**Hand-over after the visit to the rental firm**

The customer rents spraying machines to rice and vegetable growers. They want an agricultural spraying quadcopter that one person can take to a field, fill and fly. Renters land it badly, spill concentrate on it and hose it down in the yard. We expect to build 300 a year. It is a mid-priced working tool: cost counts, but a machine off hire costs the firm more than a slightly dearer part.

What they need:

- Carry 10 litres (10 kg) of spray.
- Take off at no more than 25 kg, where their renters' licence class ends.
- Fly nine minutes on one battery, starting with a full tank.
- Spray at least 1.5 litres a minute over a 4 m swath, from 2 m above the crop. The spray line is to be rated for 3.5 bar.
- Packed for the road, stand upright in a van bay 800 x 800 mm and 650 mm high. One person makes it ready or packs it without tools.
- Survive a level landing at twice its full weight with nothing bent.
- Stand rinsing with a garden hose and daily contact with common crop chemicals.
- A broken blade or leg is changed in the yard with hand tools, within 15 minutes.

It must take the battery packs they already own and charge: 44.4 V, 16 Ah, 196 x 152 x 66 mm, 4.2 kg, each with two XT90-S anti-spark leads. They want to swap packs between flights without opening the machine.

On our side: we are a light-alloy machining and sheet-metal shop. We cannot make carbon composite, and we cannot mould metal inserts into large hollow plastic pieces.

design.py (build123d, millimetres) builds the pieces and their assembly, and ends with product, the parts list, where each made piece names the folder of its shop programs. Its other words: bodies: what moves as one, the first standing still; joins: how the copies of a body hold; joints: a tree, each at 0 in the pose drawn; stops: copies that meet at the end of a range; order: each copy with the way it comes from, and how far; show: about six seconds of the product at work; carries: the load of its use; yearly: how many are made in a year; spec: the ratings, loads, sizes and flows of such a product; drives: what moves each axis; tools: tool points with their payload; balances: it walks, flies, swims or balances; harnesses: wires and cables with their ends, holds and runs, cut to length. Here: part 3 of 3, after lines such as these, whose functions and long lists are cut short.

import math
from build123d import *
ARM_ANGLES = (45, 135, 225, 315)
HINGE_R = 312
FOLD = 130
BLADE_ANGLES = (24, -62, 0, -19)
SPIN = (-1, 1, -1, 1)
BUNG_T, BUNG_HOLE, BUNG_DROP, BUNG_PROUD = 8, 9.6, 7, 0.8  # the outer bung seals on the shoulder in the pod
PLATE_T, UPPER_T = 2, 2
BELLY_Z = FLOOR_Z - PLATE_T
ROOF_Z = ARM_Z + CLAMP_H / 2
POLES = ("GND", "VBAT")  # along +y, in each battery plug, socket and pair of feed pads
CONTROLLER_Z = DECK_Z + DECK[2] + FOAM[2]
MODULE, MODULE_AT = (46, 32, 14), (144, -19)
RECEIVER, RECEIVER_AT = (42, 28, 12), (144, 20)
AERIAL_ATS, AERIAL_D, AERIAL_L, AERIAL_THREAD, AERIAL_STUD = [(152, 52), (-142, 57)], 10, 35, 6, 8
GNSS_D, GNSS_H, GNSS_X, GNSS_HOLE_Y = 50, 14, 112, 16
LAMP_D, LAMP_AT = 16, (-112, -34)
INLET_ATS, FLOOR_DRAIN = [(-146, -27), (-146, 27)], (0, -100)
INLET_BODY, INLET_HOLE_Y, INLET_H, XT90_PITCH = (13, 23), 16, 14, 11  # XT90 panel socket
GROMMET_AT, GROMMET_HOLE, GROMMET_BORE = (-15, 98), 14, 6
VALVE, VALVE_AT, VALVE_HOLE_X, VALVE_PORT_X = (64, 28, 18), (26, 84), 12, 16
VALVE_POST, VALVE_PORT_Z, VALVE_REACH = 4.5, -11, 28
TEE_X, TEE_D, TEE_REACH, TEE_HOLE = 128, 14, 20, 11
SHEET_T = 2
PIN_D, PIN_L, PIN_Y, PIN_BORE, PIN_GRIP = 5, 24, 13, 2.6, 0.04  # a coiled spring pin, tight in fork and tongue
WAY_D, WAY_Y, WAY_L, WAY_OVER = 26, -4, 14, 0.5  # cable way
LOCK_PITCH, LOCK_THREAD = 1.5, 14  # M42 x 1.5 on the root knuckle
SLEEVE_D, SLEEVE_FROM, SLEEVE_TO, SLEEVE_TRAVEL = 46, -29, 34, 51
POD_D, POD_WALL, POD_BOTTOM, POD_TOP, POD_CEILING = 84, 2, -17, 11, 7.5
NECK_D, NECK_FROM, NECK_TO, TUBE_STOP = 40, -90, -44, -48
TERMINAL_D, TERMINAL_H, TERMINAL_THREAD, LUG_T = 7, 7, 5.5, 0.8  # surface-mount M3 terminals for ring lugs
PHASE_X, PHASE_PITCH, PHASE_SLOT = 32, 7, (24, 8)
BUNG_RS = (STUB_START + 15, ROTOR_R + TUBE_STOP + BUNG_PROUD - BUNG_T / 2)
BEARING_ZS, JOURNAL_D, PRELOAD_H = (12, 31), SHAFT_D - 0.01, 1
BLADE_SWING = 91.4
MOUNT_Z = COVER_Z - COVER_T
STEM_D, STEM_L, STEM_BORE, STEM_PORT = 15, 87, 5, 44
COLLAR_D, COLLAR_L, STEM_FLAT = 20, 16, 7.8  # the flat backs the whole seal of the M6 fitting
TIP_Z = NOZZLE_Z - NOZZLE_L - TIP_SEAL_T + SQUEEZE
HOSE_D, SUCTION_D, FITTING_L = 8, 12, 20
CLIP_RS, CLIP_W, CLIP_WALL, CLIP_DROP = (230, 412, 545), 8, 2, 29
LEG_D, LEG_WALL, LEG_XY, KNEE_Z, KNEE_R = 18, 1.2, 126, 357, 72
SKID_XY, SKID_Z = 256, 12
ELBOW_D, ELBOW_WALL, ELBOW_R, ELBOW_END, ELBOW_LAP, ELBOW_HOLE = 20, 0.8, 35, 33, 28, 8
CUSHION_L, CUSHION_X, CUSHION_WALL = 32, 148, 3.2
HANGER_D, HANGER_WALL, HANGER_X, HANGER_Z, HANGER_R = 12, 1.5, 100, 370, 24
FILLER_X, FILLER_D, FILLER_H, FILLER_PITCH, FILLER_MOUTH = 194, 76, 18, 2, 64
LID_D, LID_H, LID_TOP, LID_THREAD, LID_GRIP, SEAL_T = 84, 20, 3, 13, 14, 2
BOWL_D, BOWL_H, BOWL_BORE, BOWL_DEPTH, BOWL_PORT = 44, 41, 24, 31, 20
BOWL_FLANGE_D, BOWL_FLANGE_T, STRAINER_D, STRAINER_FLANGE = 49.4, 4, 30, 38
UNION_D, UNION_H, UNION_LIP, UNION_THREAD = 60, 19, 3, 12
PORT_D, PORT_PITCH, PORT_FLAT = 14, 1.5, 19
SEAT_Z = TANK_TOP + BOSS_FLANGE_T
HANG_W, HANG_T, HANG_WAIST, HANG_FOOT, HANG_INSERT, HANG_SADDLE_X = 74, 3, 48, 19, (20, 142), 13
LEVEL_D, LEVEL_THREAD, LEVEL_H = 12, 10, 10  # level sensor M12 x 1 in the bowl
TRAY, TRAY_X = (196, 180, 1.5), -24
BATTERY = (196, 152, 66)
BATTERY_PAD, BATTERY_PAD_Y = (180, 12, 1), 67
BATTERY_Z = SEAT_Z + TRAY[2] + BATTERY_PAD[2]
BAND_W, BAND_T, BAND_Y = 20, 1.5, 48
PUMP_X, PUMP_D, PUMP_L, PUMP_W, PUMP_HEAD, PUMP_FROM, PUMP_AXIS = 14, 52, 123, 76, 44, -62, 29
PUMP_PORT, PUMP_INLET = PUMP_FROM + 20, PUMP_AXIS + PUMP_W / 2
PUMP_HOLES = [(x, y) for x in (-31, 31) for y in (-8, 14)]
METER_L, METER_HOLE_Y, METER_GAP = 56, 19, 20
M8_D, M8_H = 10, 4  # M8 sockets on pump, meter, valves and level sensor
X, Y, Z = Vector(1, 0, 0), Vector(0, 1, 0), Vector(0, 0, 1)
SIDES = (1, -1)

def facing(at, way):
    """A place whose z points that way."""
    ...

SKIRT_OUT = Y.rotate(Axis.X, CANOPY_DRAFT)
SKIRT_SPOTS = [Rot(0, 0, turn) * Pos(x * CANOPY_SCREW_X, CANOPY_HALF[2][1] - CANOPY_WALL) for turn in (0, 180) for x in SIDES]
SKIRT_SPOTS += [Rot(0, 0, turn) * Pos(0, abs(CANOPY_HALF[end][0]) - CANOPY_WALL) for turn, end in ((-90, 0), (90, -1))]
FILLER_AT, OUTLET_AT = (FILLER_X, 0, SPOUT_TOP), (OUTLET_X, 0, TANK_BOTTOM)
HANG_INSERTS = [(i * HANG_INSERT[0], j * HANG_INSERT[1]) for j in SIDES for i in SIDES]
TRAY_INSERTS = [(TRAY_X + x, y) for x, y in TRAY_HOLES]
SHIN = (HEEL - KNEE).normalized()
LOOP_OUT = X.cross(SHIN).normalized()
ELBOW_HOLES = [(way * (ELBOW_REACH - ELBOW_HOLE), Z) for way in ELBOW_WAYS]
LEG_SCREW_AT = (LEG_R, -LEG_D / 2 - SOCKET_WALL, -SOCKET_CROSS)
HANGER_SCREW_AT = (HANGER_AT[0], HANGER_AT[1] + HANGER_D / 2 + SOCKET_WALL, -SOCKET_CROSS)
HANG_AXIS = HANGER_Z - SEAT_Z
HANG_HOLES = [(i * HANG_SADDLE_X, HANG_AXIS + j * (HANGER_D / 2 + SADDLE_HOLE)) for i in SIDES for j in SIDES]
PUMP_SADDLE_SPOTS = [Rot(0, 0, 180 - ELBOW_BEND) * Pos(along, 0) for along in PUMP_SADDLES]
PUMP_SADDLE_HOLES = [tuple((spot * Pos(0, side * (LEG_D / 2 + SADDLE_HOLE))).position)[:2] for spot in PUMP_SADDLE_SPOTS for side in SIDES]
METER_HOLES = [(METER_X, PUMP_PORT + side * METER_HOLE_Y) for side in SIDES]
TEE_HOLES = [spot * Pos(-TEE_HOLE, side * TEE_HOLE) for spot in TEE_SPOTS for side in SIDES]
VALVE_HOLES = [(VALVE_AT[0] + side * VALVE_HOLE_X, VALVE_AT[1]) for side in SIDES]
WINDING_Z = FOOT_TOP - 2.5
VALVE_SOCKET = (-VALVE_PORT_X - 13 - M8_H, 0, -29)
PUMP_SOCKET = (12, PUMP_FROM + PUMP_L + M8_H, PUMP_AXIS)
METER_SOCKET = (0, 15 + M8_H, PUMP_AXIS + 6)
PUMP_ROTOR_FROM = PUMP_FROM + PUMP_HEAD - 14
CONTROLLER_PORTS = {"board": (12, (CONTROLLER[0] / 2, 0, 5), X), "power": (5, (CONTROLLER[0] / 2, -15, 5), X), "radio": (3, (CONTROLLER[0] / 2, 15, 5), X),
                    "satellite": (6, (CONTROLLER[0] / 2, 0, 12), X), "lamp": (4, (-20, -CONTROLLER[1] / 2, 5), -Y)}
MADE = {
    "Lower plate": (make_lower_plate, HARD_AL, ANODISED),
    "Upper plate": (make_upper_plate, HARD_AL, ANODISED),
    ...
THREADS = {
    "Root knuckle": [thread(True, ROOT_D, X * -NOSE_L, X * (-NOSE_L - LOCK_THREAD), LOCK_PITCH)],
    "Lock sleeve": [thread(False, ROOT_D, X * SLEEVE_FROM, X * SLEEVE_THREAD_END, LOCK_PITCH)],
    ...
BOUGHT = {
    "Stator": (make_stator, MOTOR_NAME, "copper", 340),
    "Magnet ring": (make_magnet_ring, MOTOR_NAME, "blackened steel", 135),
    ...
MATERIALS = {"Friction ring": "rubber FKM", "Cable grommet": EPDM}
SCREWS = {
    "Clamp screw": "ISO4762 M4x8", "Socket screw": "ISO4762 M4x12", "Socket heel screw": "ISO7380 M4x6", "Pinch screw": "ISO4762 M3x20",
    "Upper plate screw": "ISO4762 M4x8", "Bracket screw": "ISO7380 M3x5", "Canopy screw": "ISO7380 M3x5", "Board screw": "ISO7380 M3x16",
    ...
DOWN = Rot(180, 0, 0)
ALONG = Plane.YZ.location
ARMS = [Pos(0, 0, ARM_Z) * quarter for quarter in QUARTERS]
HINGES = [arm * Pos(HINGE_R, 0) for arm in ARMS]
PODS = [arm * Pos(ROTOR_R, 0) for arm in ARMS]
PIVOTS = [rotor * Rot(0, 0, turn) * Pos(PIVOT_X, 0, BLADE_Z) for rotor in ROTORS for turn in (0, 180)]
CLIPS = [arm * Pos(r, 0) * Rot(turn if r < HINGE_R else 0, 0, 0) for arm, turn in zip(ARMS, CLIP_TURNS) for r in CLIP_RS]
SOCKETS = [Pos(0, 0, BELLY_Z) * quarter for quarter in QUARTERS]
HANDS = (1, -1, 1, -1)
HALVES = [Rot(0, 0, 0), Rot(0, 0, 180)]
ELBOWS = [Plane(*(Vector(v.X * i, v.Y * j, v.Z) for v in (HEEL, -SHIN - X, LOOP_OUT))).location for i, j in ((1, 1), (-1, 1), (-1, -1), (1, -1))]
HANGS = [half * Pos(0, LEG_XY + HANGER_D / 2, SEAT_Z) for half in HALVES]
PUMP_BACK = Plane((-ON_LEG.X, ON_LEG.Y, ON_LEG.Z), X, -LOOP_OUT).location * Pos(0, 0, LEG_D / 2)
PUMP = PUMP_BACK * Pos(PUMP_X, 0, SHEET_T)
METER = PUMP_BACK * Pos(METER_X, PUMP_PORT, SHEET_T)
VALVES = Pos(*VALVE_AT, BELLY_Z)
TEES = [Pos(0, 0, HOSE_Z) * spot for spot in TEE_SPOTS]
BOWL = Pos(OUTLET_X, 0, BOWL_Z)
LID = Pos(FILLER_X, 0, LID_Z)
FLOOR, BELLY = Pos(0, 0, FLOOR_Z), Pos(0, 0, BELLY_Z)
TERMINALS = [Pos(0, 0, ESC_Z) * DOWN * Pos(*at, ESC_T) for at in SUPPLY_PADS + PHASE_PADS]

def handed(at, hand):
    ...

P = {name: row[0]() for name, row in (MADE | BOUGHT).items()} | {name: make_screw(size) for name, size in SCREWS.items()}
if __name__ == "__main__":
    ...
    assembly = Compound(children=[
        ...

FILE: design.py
        *[half * P["Leg B"] for half in HALVES[::-1]],  # Leg B
        *[s * facing(handed(LEG_SCREW_AT, hand), Y * -hand) * P["Leg screw"] for s, hand in zip(SOCKETS, HANDS)],  # Leg screw
        *[e * P["Skid elbow"] for e in ELBOWS],  # Skid elbow
        *[e * Pos(at + Z * ELBOW_D / 2) * P["Elbow screw"] for e in ELBOWS for at, _ in ELBOW_HOLES],  # Elbow screw
        *[e * Pos(at - Z * ELBOW_D / 2) * DOWN * P["Elbow nut"] for e in ELBOWS for at, _ in ELBOW_HOLES],  # Elbow nut
        *[half * Plane((0, SKID_XY, SKID_Z), X, LOOP_OUT).location * P["Skid"] for half in HALVES],  # Skid
        *[half * Pos(side * CUSHION_X - CUSHION_L / 2, SKID_XY, SKID_Z) * ALONG * P["Skid cushion"] for half in HALVES for side in SIDES],  # Skid cushion
        *[half * Pos(0, LEG_XY) * P["Tank hanger"] for half in HALVES],  # Tank hanger
        *[s * facing(handed(HANGER_SCREW_AT, hand), Y * hand) * P["Hanger screw"] for s, hand in zip(SOCKETS, HANDS)],  # Hanger screw
        Pos() * P["Tank"],  # Tank-1
        Pos(FILLER_AT) * P["Filler neck"],  # Filler neck-1
        Pos(OUTLET_AT) * DOWN * P["Outlet neck"],  # Outlet neck-1
        *[Pos(*at, SEAT_Z) * P["Tank boss"] for at in HANG_INSERTS + TRAY_INSERTS],  # Tank boss
        *[Pos(*at, SEAT_Z) * P["Tank insert"] for at in HANG_INSERTS + TRAY_INSERTS],  # Tank insert
        *[Pos(*at, SEAT_Z + sheet) * P["Tank screw"] for spots, sheet in ((HANG_INSERTS, HANG_T), (TRAY_INSERTS, TRAY[2])) for at in spots],  # Tank screw
        *[h * P["Tank bracket"] for h in HANGS],  # Tank bracket
        *[h * Pos(side * HANG_SADDLE_X, -HANGER_D / 2, HANG_AXIS) * Rot(90, 0, 0) * P["Hanger saddle"] for h in HANGS for side in SIDES],  # Hanger saddle
        *[h * facing((x, HANG_T, z), Y) * P["Saddle screw"] for h in HANGS for x, z in HANG_HOLES],  # Saddle screw
        LID * P["Filler cap"],  # Filler cap-1
        LID * Pos(0, 0, -LID_TOP - SEAL_T) * P["Filler gasket"],  # Filler gasket-1
        LID * P["Vent"],  # Vent-1
        LID * Pos(0, 0, -LID_TOP) * DOWN * P["Vent nut"],  # Vent nut-1
        BOWL * P["Outlet bowl"],  # Outlet bowl-1
        BOWL * Pos(0, 0, -BOWL_FLANGE_T - UNION_LIP) * P["Union nut"],  # Union nut-1
        BOWL * P["Outlet gasket"],  # Outlet gasket-1
        BOWL * P["Strainer"],  # Strainer-1
        BOWL * facing((-PORT_FLAT, 0, -BOWL_PORT), -X) * P["Bowl fitting"],  # Bowl fitting-1
        BOWL * facing((0, PORT_FLAT, -BOWL_PORT), Y) * P["Level sensor"],  # Level sensor-1
        Pos(TRAY_X, 0, SEAT_Z) * P["Battery tray"],  # Battery tray-1
        *[Pos(TRAY_X, side * BATTERY_PAD_Y, SEAT_Z + TRAY[2]) * P["Battery pad"] for side in SIDES],  # Battery pad
        Pos(TRAY_X, 0, BATTERY_Z) * P["Battery"],  # Battery-1
        *[Pos(TRAY_X, side * BAND_Y, SEAT_Z) * P["Battery strap"] for side in SIDES],  # Battery strap
        PUMP_BACK * P["Pump bracket"],  # Pump bracket-1
        *[PUMP_BACK * spot * Pos(0, 0, -LEG_D / 2) * DOWN * P["Leg saddle"] for spot in PUMP_SADDLE_SPOTS],  # Leg saddle
        *[PUMP_BACK * Pos(*at, SHEET_T) * P["Saddle screw"] for at in PUMP_SADDLE_HOLES],  # Saddle screw
        PUMP * P["Pump"],  # Pump-1
        PUMP * Pos(0, PUMP_ROTOR_FROM, PUMP_AXIS) * P["Pump rotor"],  # Pump rotor-1
        *[PUMP * Pos(*at, -SHEET_T) * DOWN * P["Pump screw"] for at in PUMP_HOLES],  # Pump screw
        METER * P["Flow meter"],  # Flow meter-1
        *[PUMP_BACK * Pos(at) * DOWN * P["Meter screw"] for at in METER_HOLES],  # Meter screw
        VALVES * P["Valve block"],  # Valve block-1
        *[FLOOR * Pos(at) * P["Valve screw"] for at in VALVE_HOLES],  # Valve screw
        *[t * P["Tee"] for t in TEES],  # Tee
        *[FLOOR * at * P["Tee screw"] for at in TEE_HOLES],  # Tee screw
        *[Pos(0, 0, BELLY_Z - 4) * at * DOWN * P["Tee nut"] for at in TEE_HOLES],  # Tee nut
    ])


# ---------------------------------------------------------------- bodies, joints and order of assembly

def of(name, k, each=1):
    """The copies of a piece that belong to arm k."""
    return [f"{name}-{k * each + n + 1}" for n in range(each)]


def every(name, count):
    return of(name, 0, count)


def spot(place, *at):
    return [round(v, 3) for v in (place * Pos(*at)).position]


def way(place, direction):
    return [round(v, 6) for v in (place * Pos(direction)).position - place.position]


def put(copies, come=None, travel=40):
    step = {"put": [copies] if isinstance(copies, str) else copies}
    return step if come is None else step | {"from": list(come), "travel": travel}


def group(name, *steps):
    return {"group": name, "steps": list(steps)}


def blades(k):
    return of("Blade CW" if SPIN[k] < 0 else "Blade CCW", k // 2, 2)


UNLOCKED = 360 * SLEEVE_TRAVEL / LOCK_PITCH
STOWED = 86
bodies, joins, joints, stops, drives = {"frame": []}, [], [], [], []


def parked(k):
    """Sleeve back, hub across the arm, and both blades laid in along it."""
    n = k + 1
    return {f"lock {n}": UNLOCKED, f"rotor {n}": SPIN[k] * (ARM_ANGLES[k] + 90 - BLADE_ANGLES[k]) % 360, f"blade {n}a": STOWED, f"blade {n}b": -STOWED}


for k, (hinge, pod) in enumerate(zip(HINGES, PODS)):
    n = k + 1
    bodies[f"arm {n}"] = [copy for name, each in {
        "Outer knuckle": 1, "Arm tube": 1, "Stop screw": 2, "Motor pod": 1, "Ear screw": 4, "Thermal pad": 1, "Speed controller": 1,
        "Controller spacer": 2, "Controller screw": 2, "Pod cover": 1, "Cover screw": 4, "Motor base": 1, "Foot screw": 4, "Stator": 1,
        "Bearing outer": 2, "Nozzle mount": 1, "Mount screw": 3, "Nozzle stem": 1, "Stem screw": 1, "Stem fitting": 1, "Nozzle body": 1,
        "Lead grommet": 1, "Stem gasket": 1, "Nozzle screen": 1, "Tip gasket": 1, "Fan tip": 1, "Nozzle cap": 1, "Neck screw": 1, "Preload washer": 1,
        "Terminal": 5, "Terminal screw": 5, "Cover gasket": 1, "Breather": 1, "Pod lens": 1}.items() for copy in of(name, k, each)]
    bodies[f"arm {n}"] += of("Hose clip", k, 3)[1:] + of("Cable bung", k, 2)[1:]
    bodies[f"sleeve {n}"] = of("Lock sleeve", k)
    bodies[f"bell {n}"] = [copy for name, each in {
        "Motor bell": 1, "Magnet ring": 1, "Motor shaft": 1, "Bearing inner": 2, "Bearing spacer": 1, "Shaft retainer": 1, "Retainer screw": 1,
        "Blade hub": 1, "Hub screw": 4, "Blade clamp": 1, "Blade bush": 2, "Lower washer": 2, "Upper washer": 2, "Friction ring": 2,
        "Blade screw": 2}.items() for copy in of(name, k, each)]
    joins += [[f"Arm stub-{n}", clamp, "clamp"] for clamp in of("Arm clamp", k, 2)]
    joins += [[ring_, f"Motor base-{n}", how] for ring_, how in zip(of("Bearing outer", k, 2), ("press", "glue"))]
    joins += [[terminal, f"Speed controller-{n}", "solder"] for terminal in of("Terminal", k, 5)]
    joins += [[tube, f"Leg socket {'AB'[k % 2]}-{k // 2 + 1}", "clamp"] for tube in (f"Leg {'AB'[k % 2]}-{k // 2 + 1}", f"Tank hanger-{k // 2 + 1}")]
    joins += [[clip, f"{tube}-{n}", "press"] for clip, tube in zip(of("Hose clip", k, 3), ("Arm stub", "Arm tube", "Arm tube"))]
    joins += [[bung, f"{tube}-{n}", "press"] for bung, tube in zip(of("Cable bung", k, 2), ("Arm stub", "Arm tube"))]
    joins += [[f"{a}-{n}", f"{b}-{n}", how] for a, b, how in (
        ("Root knuckle", "Arm stub", "glue"), ("Outer knuckle", "Arm tube", "glue"), ("Hinge pin", "Root knuckle", "press"),
        ("Arm grommet", "Arm stub", "press"), ("Arm tube", "Motor pod", "clamp"), ("Stator", "Motor base", "glue"),
        ("Magnet ring", "Motor bell", "glue"), ("Motor shaft", "Motor bell", "press"), ("Lead grommet", "Motor pod", "press"),
        ("Pod lens", "Pod cover", "glue"), ("Breather", "Pod cover", "glue"))]
    # The sleeve holds the arm straight; the coiled pin's grip, about 1.5 N m, keeps a folded arm where it is put.
    # The sleeve leaves its thread after seven turns and slides the rest of its way
    joints += [
        {"name": f"fold {n}", "type": "hinge", "on": "frame", "moves": f"arm {n}", "at": spot(hinge, 0, PIN_Y), "axis": [0, 0, 1],
         "range": [0, FOLD], "after": parked(k) | parked((k + 1) % 4), "holds_by": [f"Hinge pin-{n}", f"Outer knuckle-{n}"]},
        {"name": f"lock {n}", "type": "screw", "on": f"arm {n}", "moves": f"sleeve {n}", "at": spot(hinge), "axis": way(hinge, X),
         "pitch": LOCK_PITCH, "range": [0, UNLOCKED], "comes_out": True},
        {"name": f"rotor {n}", "type": "hinge", "on": f"arm {n}", "moves": f"bell {n}", "at": spot(pod, 0, 0, BEARING_ZS[1]), "axis": [0, 0, SPIN[k]]}]
    stops += [{"joint": f"fold {n}", "at": at, "between": [f"Outer knuckle-{n}", f"Root knuckle-{n}"]} for at in (0, FOLD)]
    # 100 rpm/V gives 0.095 N m an ampere: 22 A in a loaded hover at 3050 rpm, 25 A without end, 45 A for 125 N at 4340 rpm on a full pack
    drives.append({"joint": f"rotor {n}", "by": [f"Stator-{n}", f"Magnet ring-{n}"], "rated": 2.4, "peak": 4.3, "speed": 26400})
    for letter, blade, pivot, o_ring in zip("ab", blades(k), PIVOTS[2 * k:], of("Friction ring", k, 2)):
        bodies[f"blade {n}{letter}"] = [blade]
        joints.append({"name": f"blade {n}{letter}", "type": "hinge", "on": f"bell {n}", "moves": f"blade {n}{letter}", "at": spot(pivot),
                       "axis": [0, 0, 1], "range": [-BLADE_SWING, BLADE_SWING], "holds_by": [o_ring, blade]})
        stops += [{"joint": f"blade {n}{letter}", "at": side * BLADE_SWING, "between": [blade, f"Blade hub-{n}"]} for side in SIDES]

bodies |= {"pump rotor": ["Pump rotor-1"], "filler cap": ["Filler cap-1", "Filler gasket-1", "Vent-1", "Vent nut-1"]}
joints += [
    {"name": "pump", "type": "hinge", "on": "frame", "moves": "pump rotor", "at": spot(PUMP, 0, 0, PUMP_AXIS), "axis": way(PUMP, Y)},
    {"name": "filler", "type": "screw", "on": "frame", "moves": "filler cap", "at": spot(LID), "axis": [0, 0, 1], "pitch": FILLER_PITCH,
     "range": [0, 360 * FILLER_H / FILLER_PITCH], "comes_out": True}]
drives.append({"joint": "pump", "by": ["Pump-1", "Pump rotor-1"], "rated": 0.15, "peak": 0.3, "speed": 18000})
# Necks and bosses are spin-welded; the inserts are pressed in hot, and drawn without their knurl
joins += [[fitting, "Tank-1", "weld"] for fitting in ("Filler neck-1", "Outlet neck-1", *every("Tank boss", 8))]
joins += [[insert, boss, "press"] for insert, boss in zip(every("Tank insert", 8), every("Tank boss", 8))]
joins += [[cushion, f"Skid-{n // 2 + 1}", "press"] for n, cushion in enumerate(every("Skid cushion", 4))]
joins += [[saddle_, f"Tank hanger-{n // 2 + 1}", "clamp"] for n, saddle_ in enumerate(every("Hanger saddle", 4))]
# The straps stay under the tray; they open and close by hook and loop on the tail face of the pack
joins += [[strap, held, "tie"] for strap in every("Battery strap", 2) for held in ("Battery-1", "Battery tray-1")]
joins += [[pad, "Battery tray-1", "glue"] for pad in every("Battery pad", 2)]
# The modules sit on adhesive tape
joins += [[module, "Lower plate-1", "glue"] for module in ("Power module-1", "Radio receiver-1", "Status lamp-1")]
joins += [["Damping pad-1", "Controller deck-1", "glue"], ["Flight controller-1", "Damping pad-1", "glue"],
          ["Cable grommet-1", "Lower plate-1", "snap"], ["Canopy seal-1", "Lower plate-1", "glue"]]


def arm_steps(k):
    n, out, inward = k + 1, way(ARMS[k], X), way(ARMS[k], -X)
    bearings = list(zip(of("Bearing outer", k, 2), of("Bearing inner", k, 2)))
    clips, root_screws, stop_screws = of("Hose clip", k, 3), of("Root screw", k, 2), of("Stop screw", k, 2)
    bell = group(f"bell {n}", put(f"Motor bell-{n}"), put(f"Motor shaft-{n}", Z), put(f"Magnet ring-{n}", -Z))
    motor = group(f"motor {n}", put(f"Motor base-{n}"), put(list(bearings[0]), -Z), put(f"Stator-{n}", Z), put(f"Bearing spacer-{n}", Z),
                  put(f"Preload washer-{n}", Z), put(list(bearings[1]), Z), bell, put(f"@bell {n}", Z), put(f"Shaft retainer-{n}", -Z),
                  put(f"Retainer screw-{n}", -Z))
    controller, lug_screws = group(f"controller {n}", put(f"Speed controller-{n}"), put(of("Terminal", k, 5), -Z)), of("Terminal screw", k, 5)
    pod = group(f"pod {n}", put(f"Motor pod-{n}"), put(f"Lead grommet-{n}", Z), motor, put(f"@motor {n}", Z), put(of("Foot screw", k, 4), -Z),
                put(f"Thermal pad-{n}", -Z), put(of("Controller spacer", k, 2), -Z), controller, put(f"@controller {n}", -Z),
                put(of("Controller screw", k, 2), -Z), put(lug_screws[2:], -Z))
    arm = group(f"arm {n}", put(f"Arm stub-{n}"), put(f"Root knuckle-{n}", out, 50), put(root_screws[0], Z), put(root_screws[1], -Z),
                put(clips[0], inward, 160), put(f"Arm grommet-{n}", inward, 90), put(f"Outer knuckle-{n}", out), put(f"Hinge pin-{n}", Z),
                put(f"Arm tube-{n}", out, 100), put(f"Lock sleeve-{n}", out, 360), put(stop_screws[0], Z), put(stop_screws[1], -Z),
                put(clips[1], out, 240), put(clips[2], out, 100), put(f"Cable bung-{2 * n - 1}", inward), put(f"Cable bung-{2 * n}", out),
                pod, put(f"@pod {n}", out, 60), put(f"Neck screw-{n}", Z), put(of("Ear screw", k, 4), Z), put(lug_screws[:2], -Z))
    return [arm, put(f"@arm {n}", out, 120), put(f"Stub screw-{n}", way(ARMS[k], -Y), 20), put(of("Pinch screw", k, 2), Z)]


def nozzle_steps(k):
    n = k + 1
    return [group(f"nozzle {n}", put(f"Pod cover-{n}"), put(f"Pod lens-{n}", -Z), put([f"Breather-{n}", f"Cover gasket-{n}"], Z),
                  put(f"Nozzle mount-{n}", -Z), put(of("Mount screw", k, 3), Z), put(f"Nozzle stem-{n}", -Z),
                  put(f"Stem screw-{n}", way(ARMS[k], Y), 50), put(f"Stem fitting-{n}", way(ARMS[k], -X), 50),
                  *(put(f"{name}-{n}", -Z) for name in ("Stem gasket", "Nozzle body", "Nozzle screen", "Tip gasket", "Fan tip", "Nozzle cap"))),
            put(f"@nozzle {n}", -Z), put(of("Cover screw", k, 4), -Z)]


def propeller_steps(k):
    return [put(copies, Z) for copies in (of("Blade hub", k), of("Hub screw", k, 4), of("Blade bush", k, 2), of("Lower washer", k, 2), blades(k),
                                          of("Friction ring", k, 2), of("Upper washer", k, 2), of("Blade clamp", k), of("Blade screw", k, 2))]


def loop_steps(h):
    """One side's legs, elbows and skid are bolted up on the bench, and go into their sockets together."""
    half, n = HALVES[h], h + 1
    return [group(f"loop {n}", put(f"Skid-{n}"),
                  *(put(copy, way(half, X * side), 80) for name in ("Skid cushion", "Skid elbow") for copy, side in zip(of(name, h, 2), SIDES)),
                  put(f"Leg A-{n}", way(half, -SHIN)), put(f"Leg B-{n}", way(half, Vector(SHIN.X, -SHIN.Y, -SHIN.Z))),
                  put(of("Elbow screw", h, 4), way(half, LOOP_OUT)), put(of("Elbow nut", h, 4), way(half, -LOOP_OUT))),
            put(f"@loop {n}", -Z)]

order = [
    put("Lower plate-1"), put(every("Arm clamp", 8), Z), put(every("Clamp screw", 8), -Z),
    put(every("Leg socket A", 2) + every("Leg socket B", 2), -Z), put(every("Socket screw", 8), -Z), put(every("Socket heel screw", 4), Z, 60),
    put("Canopy seal-1", Z, 60), put(every("Canopy bracket", 6), Z), put(every("Bracket screw", 6), -Z), put("Cable grommet-1", Z),
    put(every("Battery socket", 2), Z), put(every("Inlet screw", 4), -Z),
    put(every("Aerial", 2), -Z), put(every("Aerial nut", 2), Z), put("Radio receiver-1", Z, 60),
    put("Valve block-1", -Z), put(every("Valve screw", 2), Z), put(every("Tee", 2), -Z), put(every("Tee screw", 4), Z), put(every("Tee nut", 4), -Z),
    put(every("Board screw", 4), -Z), put(every("Board spacer", 4), Z), put("Power board-1", Z, 60), put(every("Pillar", 4), Z),
    put("Controller deck-1", Z), put(every("Deck screw", 4), Z), put("Damping pad-1", Z), put("Flight controller-1", Z),
    put(["Power module-1", "Status lamp-1"], Z, 60),
    put(every("Tank hanger", 2), -Z), *(put(f"Hanger screw-{k + 1}", way(SOCKETS[k], Y * HANDS[k])) for k in range(4)),
    *loop_steps(0), *loop_steps(1), *(put(f"Leg screw-{k + 1}", way(SOCKETS[k], Y * -HANDS[k])) for k in range(4)),
    group("tank", put("Tank-1"), put("Filler neck-1", Z, 60), put("Outlet neck-1", -Z), put(every("Tank boss", 8), Z), put(every("Tank insert", 8), Z),
          put("Battery tray-1", Z, 80), {"put": every("Battery strap", 2), "in_place": "tied"}, put(every("Tank bracket", 2), Z),
          put(every("Tank screw", 8), Z, 60), put(every("Battery pad", 2), Z, 20),
          group("bowl", put("Outlet bowl-1"), put("Union nut-1", -Z, 50), put("Strainer-1", Z), put("Outlet gasket-1", Z),
                put("Bowl fitting-1", -X), put("Level sensor-1", Y)),
          put("@bowl", -Z),
          group("lid", put("Filler cap-1"), put("Filler gasket-1", -Z), put("Vent-1", Z), put("Vent nut-1", -Z)), put("@lid", Z)),
    put("@tank", -Z, 430),
    *(step for h, side in enumerate(SIDES) for step in (put(of("Hanger saddle", h, 2), Y * -side), put(of("Saddle screw", h, 4), Y * side))),
    put("Pump bracket-1", -X, 180), put(every("Leg saddle", 2), LOOP_OUT), put(of("Saddle screw", 2, 4), -LOOP_OUT),
    {"put": ["Pump-1", "Pump rotor-1"], "path": [list(LOOP_OUT * -5), [-150, 0, 0]]}, put(every("Pump screw", 4), LOOP_OUT),
    put("Flow meter-1", X), put(every("Meter screw", 2), LOOP_OUT),
    *(step for k in range(4) for step in arm_steps(k)),
    *(step for k in range(4) for step in nozzle_steps(k)),
    group("roof", put("Upper plate-1"), put("Satellite receiver-1", Z), put(every("Satellite screw", 2), -Z)),
    put("@roof", Z), put(every("Upper plate screw", 16), Z),
    *(step for k in range(4) for step in propeller_steps(k)),
    put("Canopy-1", Z, 100), *(put(f"Canopy screw-{n}", way(place, SKIRT_OUT)) for n, place in enumerate(SKIRT_SPOTS, 1)),
    put("Battery-1", -X, 300),
]


# ---------------------------------------------------------------- wires and hoses
# Rails: VBAT 44.4 V from the 16 Ah pack through two XT90-S plugs, whose resistors precharge the bus; 76 A in a loaded hover;
#        pulling them cuts every drive.
#        VSPRAY behind a 3 A fuse for pump and valves; VAUX behind a 1 A fuse for the power module, which gives +5V at 3 A.
# Each rotor motor: the speed controller in its pod, by three leads on screw terminals; supply and pulse come by the arm's cable,
#        which is laid in the open arm before bungs and pod go on.
# Pump (own controller), valves (switches on the power board), flow meter and level sensor: the spray loom, with an M8 plug at each.
#        Pump and sensors are pinned to IEC 60947-5-2: plus on 1, ground on 3, signal on 4.
# Radio receiver, satellite receiver and lamp: their own leads to the flight controller, which stops the motors on the pilot's switch.

def on_board(board, ref):
    return {"board": board, "ref": ref}


def on_unit(copy, by, place, at, out, row=Y, **words):
    return {"on": copy, "by": by, "at": spot(place, *at), "out": way(place, out), "row": way(place, row), **words}


def hold(place, at, along, **words):
    return {"at": spot(place, *at), "along": way(place, along), **words}


def port(name):
    pins, at, out = CONTROLLER_PORTS[name]
    return on_unit("Flight controller-1", f"JST GH {pins}", Pos(0, 0, CONTROLLER_Z), at, out, Z.cross(out))


def link(name, after, start, end, via, nets, size, amps, **holds):
    """Wires that run pin for pin between two ends."""
    colours = {"GND": "black", "VBAT": "red", "VAUX": "red", "+5V": "red", "SENSE_PWR": "red", "A": "yellow", "B": "blue", "C": "black"}
    return {"name": name, "after": after, "ends": {"a": start, "b": end}, "holds": holds, "runs": [["a", *via, "b"]],
            "wires": [[net, f"a.{pin}", f"b.{pin}", f"{size} {colours.get(net, 'white')}", amps] for pin, net in enumerate(nets.split(), 1)]}


def hose(name, after, d, start, end, via, holds=None, colour="white"):
    return {"name": name, "after": after, "ends": {"a": start, "b": end}, "holds": holds or {}, "runs": [["a", *via, "b"]],
            "cables": [{"kind": f"{colour} PU hose {d}x{round(0.65 * d)}", "d": d, "colour": colour, "from": "a", "to": "b"}]}


POWER = "Power board-1"
harnesses = [
    link("Controller loom", "Flight controller-1", on_board(POWER, "J5"), port("board"),
         [48], "M1 M2 M3 M4 PUMP FRONT REAR FLOW LEVEL SENSE_PWR GND GND", "AWG28", 0.05),
    link("Module feed", "Power module-1", on_board(POWER, "J6"), on_unit("Power module-1", "lead", FLOOR * Pos(MODULE_AT), (-MODULE[0] / 2, -5, 8), -X),
         [40], "VAUX GND", "AWG24", 0.25),
    link("Module lead", "Power module-1", on_unit("Power module-1", "lead", FLOOR * Pos(MODULE_AT), (-MODULE[0] / 2, 6, 9), -X), port("power"),
         [95], "+5V +5V VOLTS GND GND", "AWG26", 0.6),
    link("Radio lead", "Flight controller-1", on_unit("Radio receiver-1", "lead", FLOOR * Pos(RECEIVER_AT), (-RECEIVER[0] / 2, 0, 7), -X), port("radio"),
         [95], "+5V SBUS GND", "AWG28", 0.15),
    link("Satellite lead", "@roof", on_unit("Satellite receiver-1", "lead", Pos(GNSS_X, 0, ROOF_Z + UPPER_T), (-GNSS_D / 2, 0, 4), -X), port("satellite"),
         [55], "+5V TX RX SCL SDA GND", "AWG28", 0.1),
    link("Lamp lead", "Status lamp-1", on_unit("Status lamp-1", "lead", FLOOR * Pos(LAMP_AT), (0, 0, 8), Z), port("lamp"),
         [125, spot(FLOOR, -85, -36, 28), spot(FLOOR, -36, -42, 35)], "+5V RED GREEN GND", "AWG28", 0.1),
    {"name": "Spray loom", "after": "Meter screw-2",
     "ends": {"board": on_board(POWER, "J7") | {"fitted_in_place": True},
              "valves": on_unit("Valve block-1", "M8 3", VALVES, VALVE_SOCKET, -X, keyed="by reach"),
              "pump": on_unit("Pump-1", "M8 4", PUMP, PUMP_SOCKET, Y, X),
              "meter": on_unit("Flow meter-1", "M8 3", METER, METER_SOCKET, Y, X, keyed="by a coloured ring"),
              "level": on_unit("Level sensor-1", "M8 3", BOWL, (0, PORT_FLAT + LEVEL_H + M8_H, -BOWL_PORT), Y, X, keyed="by a coloured ring")},
     "holds": {"belly": hold(BELLY, (*GROMMET_AT, PLATE_T / 2), -Z, by="Cable grommet-1"),
               "thigh": hold(Pos(-LEG_XY, LEG_XY), (0, -LEG_D / 2 - 3, 385), -Z, tie="Leg B-1"),
               "shin": hold(PUMP_BACK * PUMP_SADDLE_SPOTS[1], (72, 0, 3), -X, tie="Leg B-1"),
               "fork": hold(METER, (-8, 80, PUMP_AXIS + 6), -Y)},
     "runs": [["board", 32, "belly"], {"via": ["belly", 85, spot(VALVES, -80, 20, -16), "valves"], "cover": "sleeve"},
              {"via": ["belly", 160, spot(VALVES, -70, 36, -40), "thigh", 95, "shin", 105, "fork"], "cover": "braid"},
              {"via": ["thigh", 120, "pump"], "cover": "sleeve"},
              ["fork", 34, "meter"], {"via": ["fork", 175, spot(METER, 30, 20, 55), "level"], "cover": "sleeve"}],
     "wires": [[net, f"board.{pin}", to, size, amps] for pin, (net, to, size, amps) in enumerate((
         ("VSPRAY", "pump.1", "AWG22 red", 1.4), ("GND", "pump.3", "AWG22 black", 1.4), ("PUMP", "pump.4", "AWG26 white", 0.01),
         ("SENSE_PWR", "meter.1", "AWG26 red", 0.02), ("FLOW", "meter.4", "AWG26 yellow", 0.01), ("GND", "meter.3", "AWG26 black", 0.02),
         ("VSPRAY", "valves.1", "AWG24 red", 0.2), ("COIL1", "valves.4", "AWG24 brown", 0.1), ("COIL2", "valves.3", "AWG24 grey", 0.1),
         ("SENSE_PWR", "level.1", "AWG26 red", 0.02), ("LEVEL", "level.4", "AWG26 blue", 0.01), ("GND", "level.3", "AWG26 black", 0.02)), 1)]},
    hose("Suction hose", "Meter screw-2", SUCTION_D, on_unit("Bowl fitting-1", "fitting", BOWL, (-PORT_FLAT - FITTING_L, 0, -BOWL_PORT), -X),
         on_unit("Pump-1", "fitting", PUMP, (0, PUMP_PORT, PUMP_INLET), Z), [190], colour="black"),
    hose("Meter hose", "Flow meter-1", HOSE_D, on_unit("Pump-1", "fitting", PUMP, (PUMP_W / 2, PUMP_PORT, PUMP_AXIS), X),
         on_unit("Flow meter-1", "fitting", METER, (-METER_L / 2, 0, PUMP_AXIS), -X), [METER_GAP]),
    hose("Delivery hose", "Meter screw-2", HOSE_D, on_unit("Flow meter-1", "fitting", METER, (METER_L / 2, 0, PUMP_AXIS), X),
         on_unit("Valve block-1", "fitting", VALVES, (0, VALVE_REACH, VALVE_PORT_Z), Y, X), [378, [VALVE_AT[0], 181, 260], [VALVE_AT[0], 177, 380]]),
]

for n, (side, at, tee) in enumerate(zip(SIDES, INLET_ATS, TEES), 1):
    inlet, socket = BELLY * Pos(at), f"Battery socket-{n}"
    harnesses.append(link(f"Battery lead {n}", "Battery-1",
                          on_unit("Battery-1", "lead", Pos(TRAY_X, at[1], BATTERY_Z), (-BATTERY[0] / 2, 0, 42), -X, pitch=XT90_PITCH),
                          on_unit(socket, "XT90-S", inlet, (0, 0, 0), -Z, keyed="alike, in parallel"), [60], " ".join(POLES), "AWG10 silicone", 38))
    # The unfused leads from the sockets arch under the upper plate, clear of its edge
    for pin, net in enumerate(POLES):
        harnesses.append(link(f"Inlet {n} {net}", "Pillar-1", on_unit(socket, "solder", inlet, (0, (pin - 0.5) * XT90_PITCH, INLET_H), Z),
                              on_board(POWER, f"J{2 * n - 1 + pin}"), [100], net, "AWG10 silicone", 38))
    harnesses.append(hose(f"Branch hose {n}", "Tee nut-1", HOSE_D,
                          on_unit("Valve block-1", "fitting", VALVES, (side * VALVE_PORT_X, -VALVE_REACH, VALVE_PORT_Z), -Y, X),
                          on_unit(f"Tee-{n}", "fitting", tee, (-TEE_REACH, 0, 0), -X), [(100, 150)[n - 1]]))

# The aerials point down under nose and tail; the tail's lead is taped along the floor
tapes = {f"t{m}": hold(FLOOR, (x, 30, 0.6), X, by="tape", on="Lower plate-1") for m, x in enumerate((-100, 0, 90))}
for n, (at, y, out, via, held) in enumerate(zip(AERIAL_ATS, (9, 2), (Y, -X), ([41], [60, "t0", 100, "t1", 90, "t2", 42]), ({}, tapes)), 1):
    harnesses.append({"name": f"Aerial lead {n}", "after": "Radio receiver-1", "holds": held, "runs": [["a", *via, "b"]],
                      "ends": {"a": on_unit(f"Aerial-{n}", "lead", BELLY * Pos(at), (0, 0, AERIAL_STUD), Z),
                               "b": on_unit("Radio receiver-1", "U.FL", FLOOR * Pos(RECEIVER_AT), (-16, y, RECEIVER[2]), Z, Z.cross(out),
                                            exit=list(out), keyed="alike")},
                      "cables": [{"kind": "coax 1.13", "d": 1.13, "from": "a", "to": "b"}]})


def lug(k, m, toward, **words):
    """A tubular ring lug for 4 mm2 under the screw of terminal m in pod k, pointing at a place of the pod."""
    face = (TERMINALS[m] * Pos(0, 0, TERMINAL_H)).position
    return on_unit(of("Terminal", k, 5)[m], "ring M3", PODS[k], face, (Vector(*toward, face.Z) - face).normalized(), -Z, mm2=4, **words)


for k, (arm, pod, hand) in enumerate(zip(ARMS, PODS, HANDS)):
    n, tee, controller = k + 1, (0, 1, 1, 0)[k], f"Speed controller-{k + 1}"
    in_pod, in_frame = {"after": f"Ear screw-{4 * n}"}, {"after": f"Pinch screw-{2 * n}"}
    harnesses.append({
        "name": f"Arm cable {n}", "after": f"Hose clip-{3 * n}",
        "ends": {"power": on_board(POWER, f"J1{n}") | in_frame, "signal": on_board(POWER, f"J2{n}") | in_frame,
                 "plus": lug(k, 0, (TUBE_STOP, -3), **in_pod), "minus": lug(k, 1, (TUBE_STOP, 3), **in_pod), "pulse": on_board(controller, "J3") | in_pod},
        "holds": {name: hold(arm, (r, 0, -BUNG_DROP), X, by=bung, after=bung)
                  for name, r, bung in zip(("root", "tip"), BUNG_RS, of("Cable bung", k, 2))},
        "runs": [["power", 33, "root"], ["signal", 52, "root"], {"via": ["root", 550, spot(arm, HINGE_R, WAY_Y), "tip"], "cover": "braid"},
                 ["tip", 30, "plus"], ["tip", 30, "minus"], ["tip", 90, spot(pod, -8, 0, -11), spot(pod, 2, -18, -12), "pulse"]],
        "wires": [["VBAT", "power.2", "plus.1", "AWG12 silicone red", 19], ["GND", "power.1", "minus.1", "AWG12 silicone black", 19],
                  [f"M{n}>PULSE", "signal.1", "pulse.1", "AWG26 silicone white", 0.01], ["GND", "signal.2", "pulse.2", "AWG26 silicone black", 0.01]]})
    for m, phase in enumerate("ABC"):
        harnesses.append(link(f"Motor {n} lead {phase}", f"Controller screw-{2 * n}",
                              on_unit(f"Stator-{n}", "lead", pod, (PHASE_X, (1 - m) * PHASE_PITCH, WINDING_Z), -Z),
                              lug(k, m + 2, (PHASE_X, (1 - m) * PHASE_PITCH), fitted_in_place=True), [5.3, "deck", 23], phase, "AWG14 silicone", 25,
                              deck=hold(pod, (PHASE_X, (1 - m) * PHASE_PITCH, (POD_TOP + POD_CEILING) / 2), -Z, by=f"Lead grommet-{n}")))
    harnesses.append(hose(f"Arm hose {n}", f"Cover screw-{4 * n}", HOSE_D,
                          on_unit(f"Tee-{tee + 1}", "fitting", TEES[tee], (0, hand * TEE_REACH, 0), Y * hand, X),
                          on_unit(f"Stem fitting-{n}", "fitting", pod, (-STEM_FLAT - FITTING_L, 0, MOUNT_Z - STEM_PORT), -X),
                          [150, spot(arm, 150, -38 * hand, -38), "c0", 192, "c1", CLIP_RS[2] - CLIP_RS[1] + 0.5, "c2", 111],
                          {f"c{m}": hold(CLIPS[3 * k + m], (0, 0, -CLIP_DROP), X, by=clip) for m, clip in enumerate(of("Hose clip", k, 3))}))


def running(turns):
    """All four rotors that many turns on, ending parked, with the pump running."""
    return {f"rotor {k + 1}": 360 * turns + parked(k)[f"rotor {k + 1}"] for k in range(4)} | {"pump": 360 * turns}


product = {
    "name": "Ten-litre agricultural spraying quadcopter",
    "yearly": 300,
    "pieces": {name: entry | {word: table[name] for word, table in (("threads", THREADS), ("material", MATERIALS)) if name in table} for name, entry in (
        {name: {"folder": name.lower().replace(" ", "_"), "material": material, "finish": finish}
         for name, (_, material, finish) in MADE.items()}
        | {name: {"bought": sold_as, "finish": finish, "grams": grams} for name, (_, sold_as, finish, grams) in BOUGHT.items()}
        | {name: {"bought": size, "material": "stainless steel 304", "finish": "blackened steel"} for name, size in SCREWS.items()}).items()},
    "bodies": bodies,
    "joins": joins,
    "joints": joints,
    "stops": stops,
    "drives": drives,
    "tools": [{"on": "Tank-1", "at": [10, 0, 280], "payload_kg": 10}],
    "balances": True,
    "harnesses": harnesses,
    "order": order,
    "show": [{"move": running(8), "seconds": 3.5, "steady": True},
             {"move": {joint: value for k in range(4) for joint, value in parked(k).items() if not joint.startswith("rotor")}, "seconds": 1.2},
             {"move": {f"fold {k + 1}": FOLD for k in range(4)}, "seconds": 1.8}],
    "carries": [{"on": ["Tank-1"], "newtons": 100}],
    "spec": {
        "grams": 15200,
        "volts": 44.4,
        "flows": [{"of": "water", "bar": 3.5, "bore": 1,
                   "in": spot(PODS[0], 2 - STEM_FLAT - FITTING_L, 0, MOUNT_Z - STEM_PORT), "out": spot(PODS[0], 0, 0, TIP_Z - 5)}],
        "loads": [{"on": "Blade hub-1", "newtons": 150, "way": [0, 0, 1]}],
    },
}
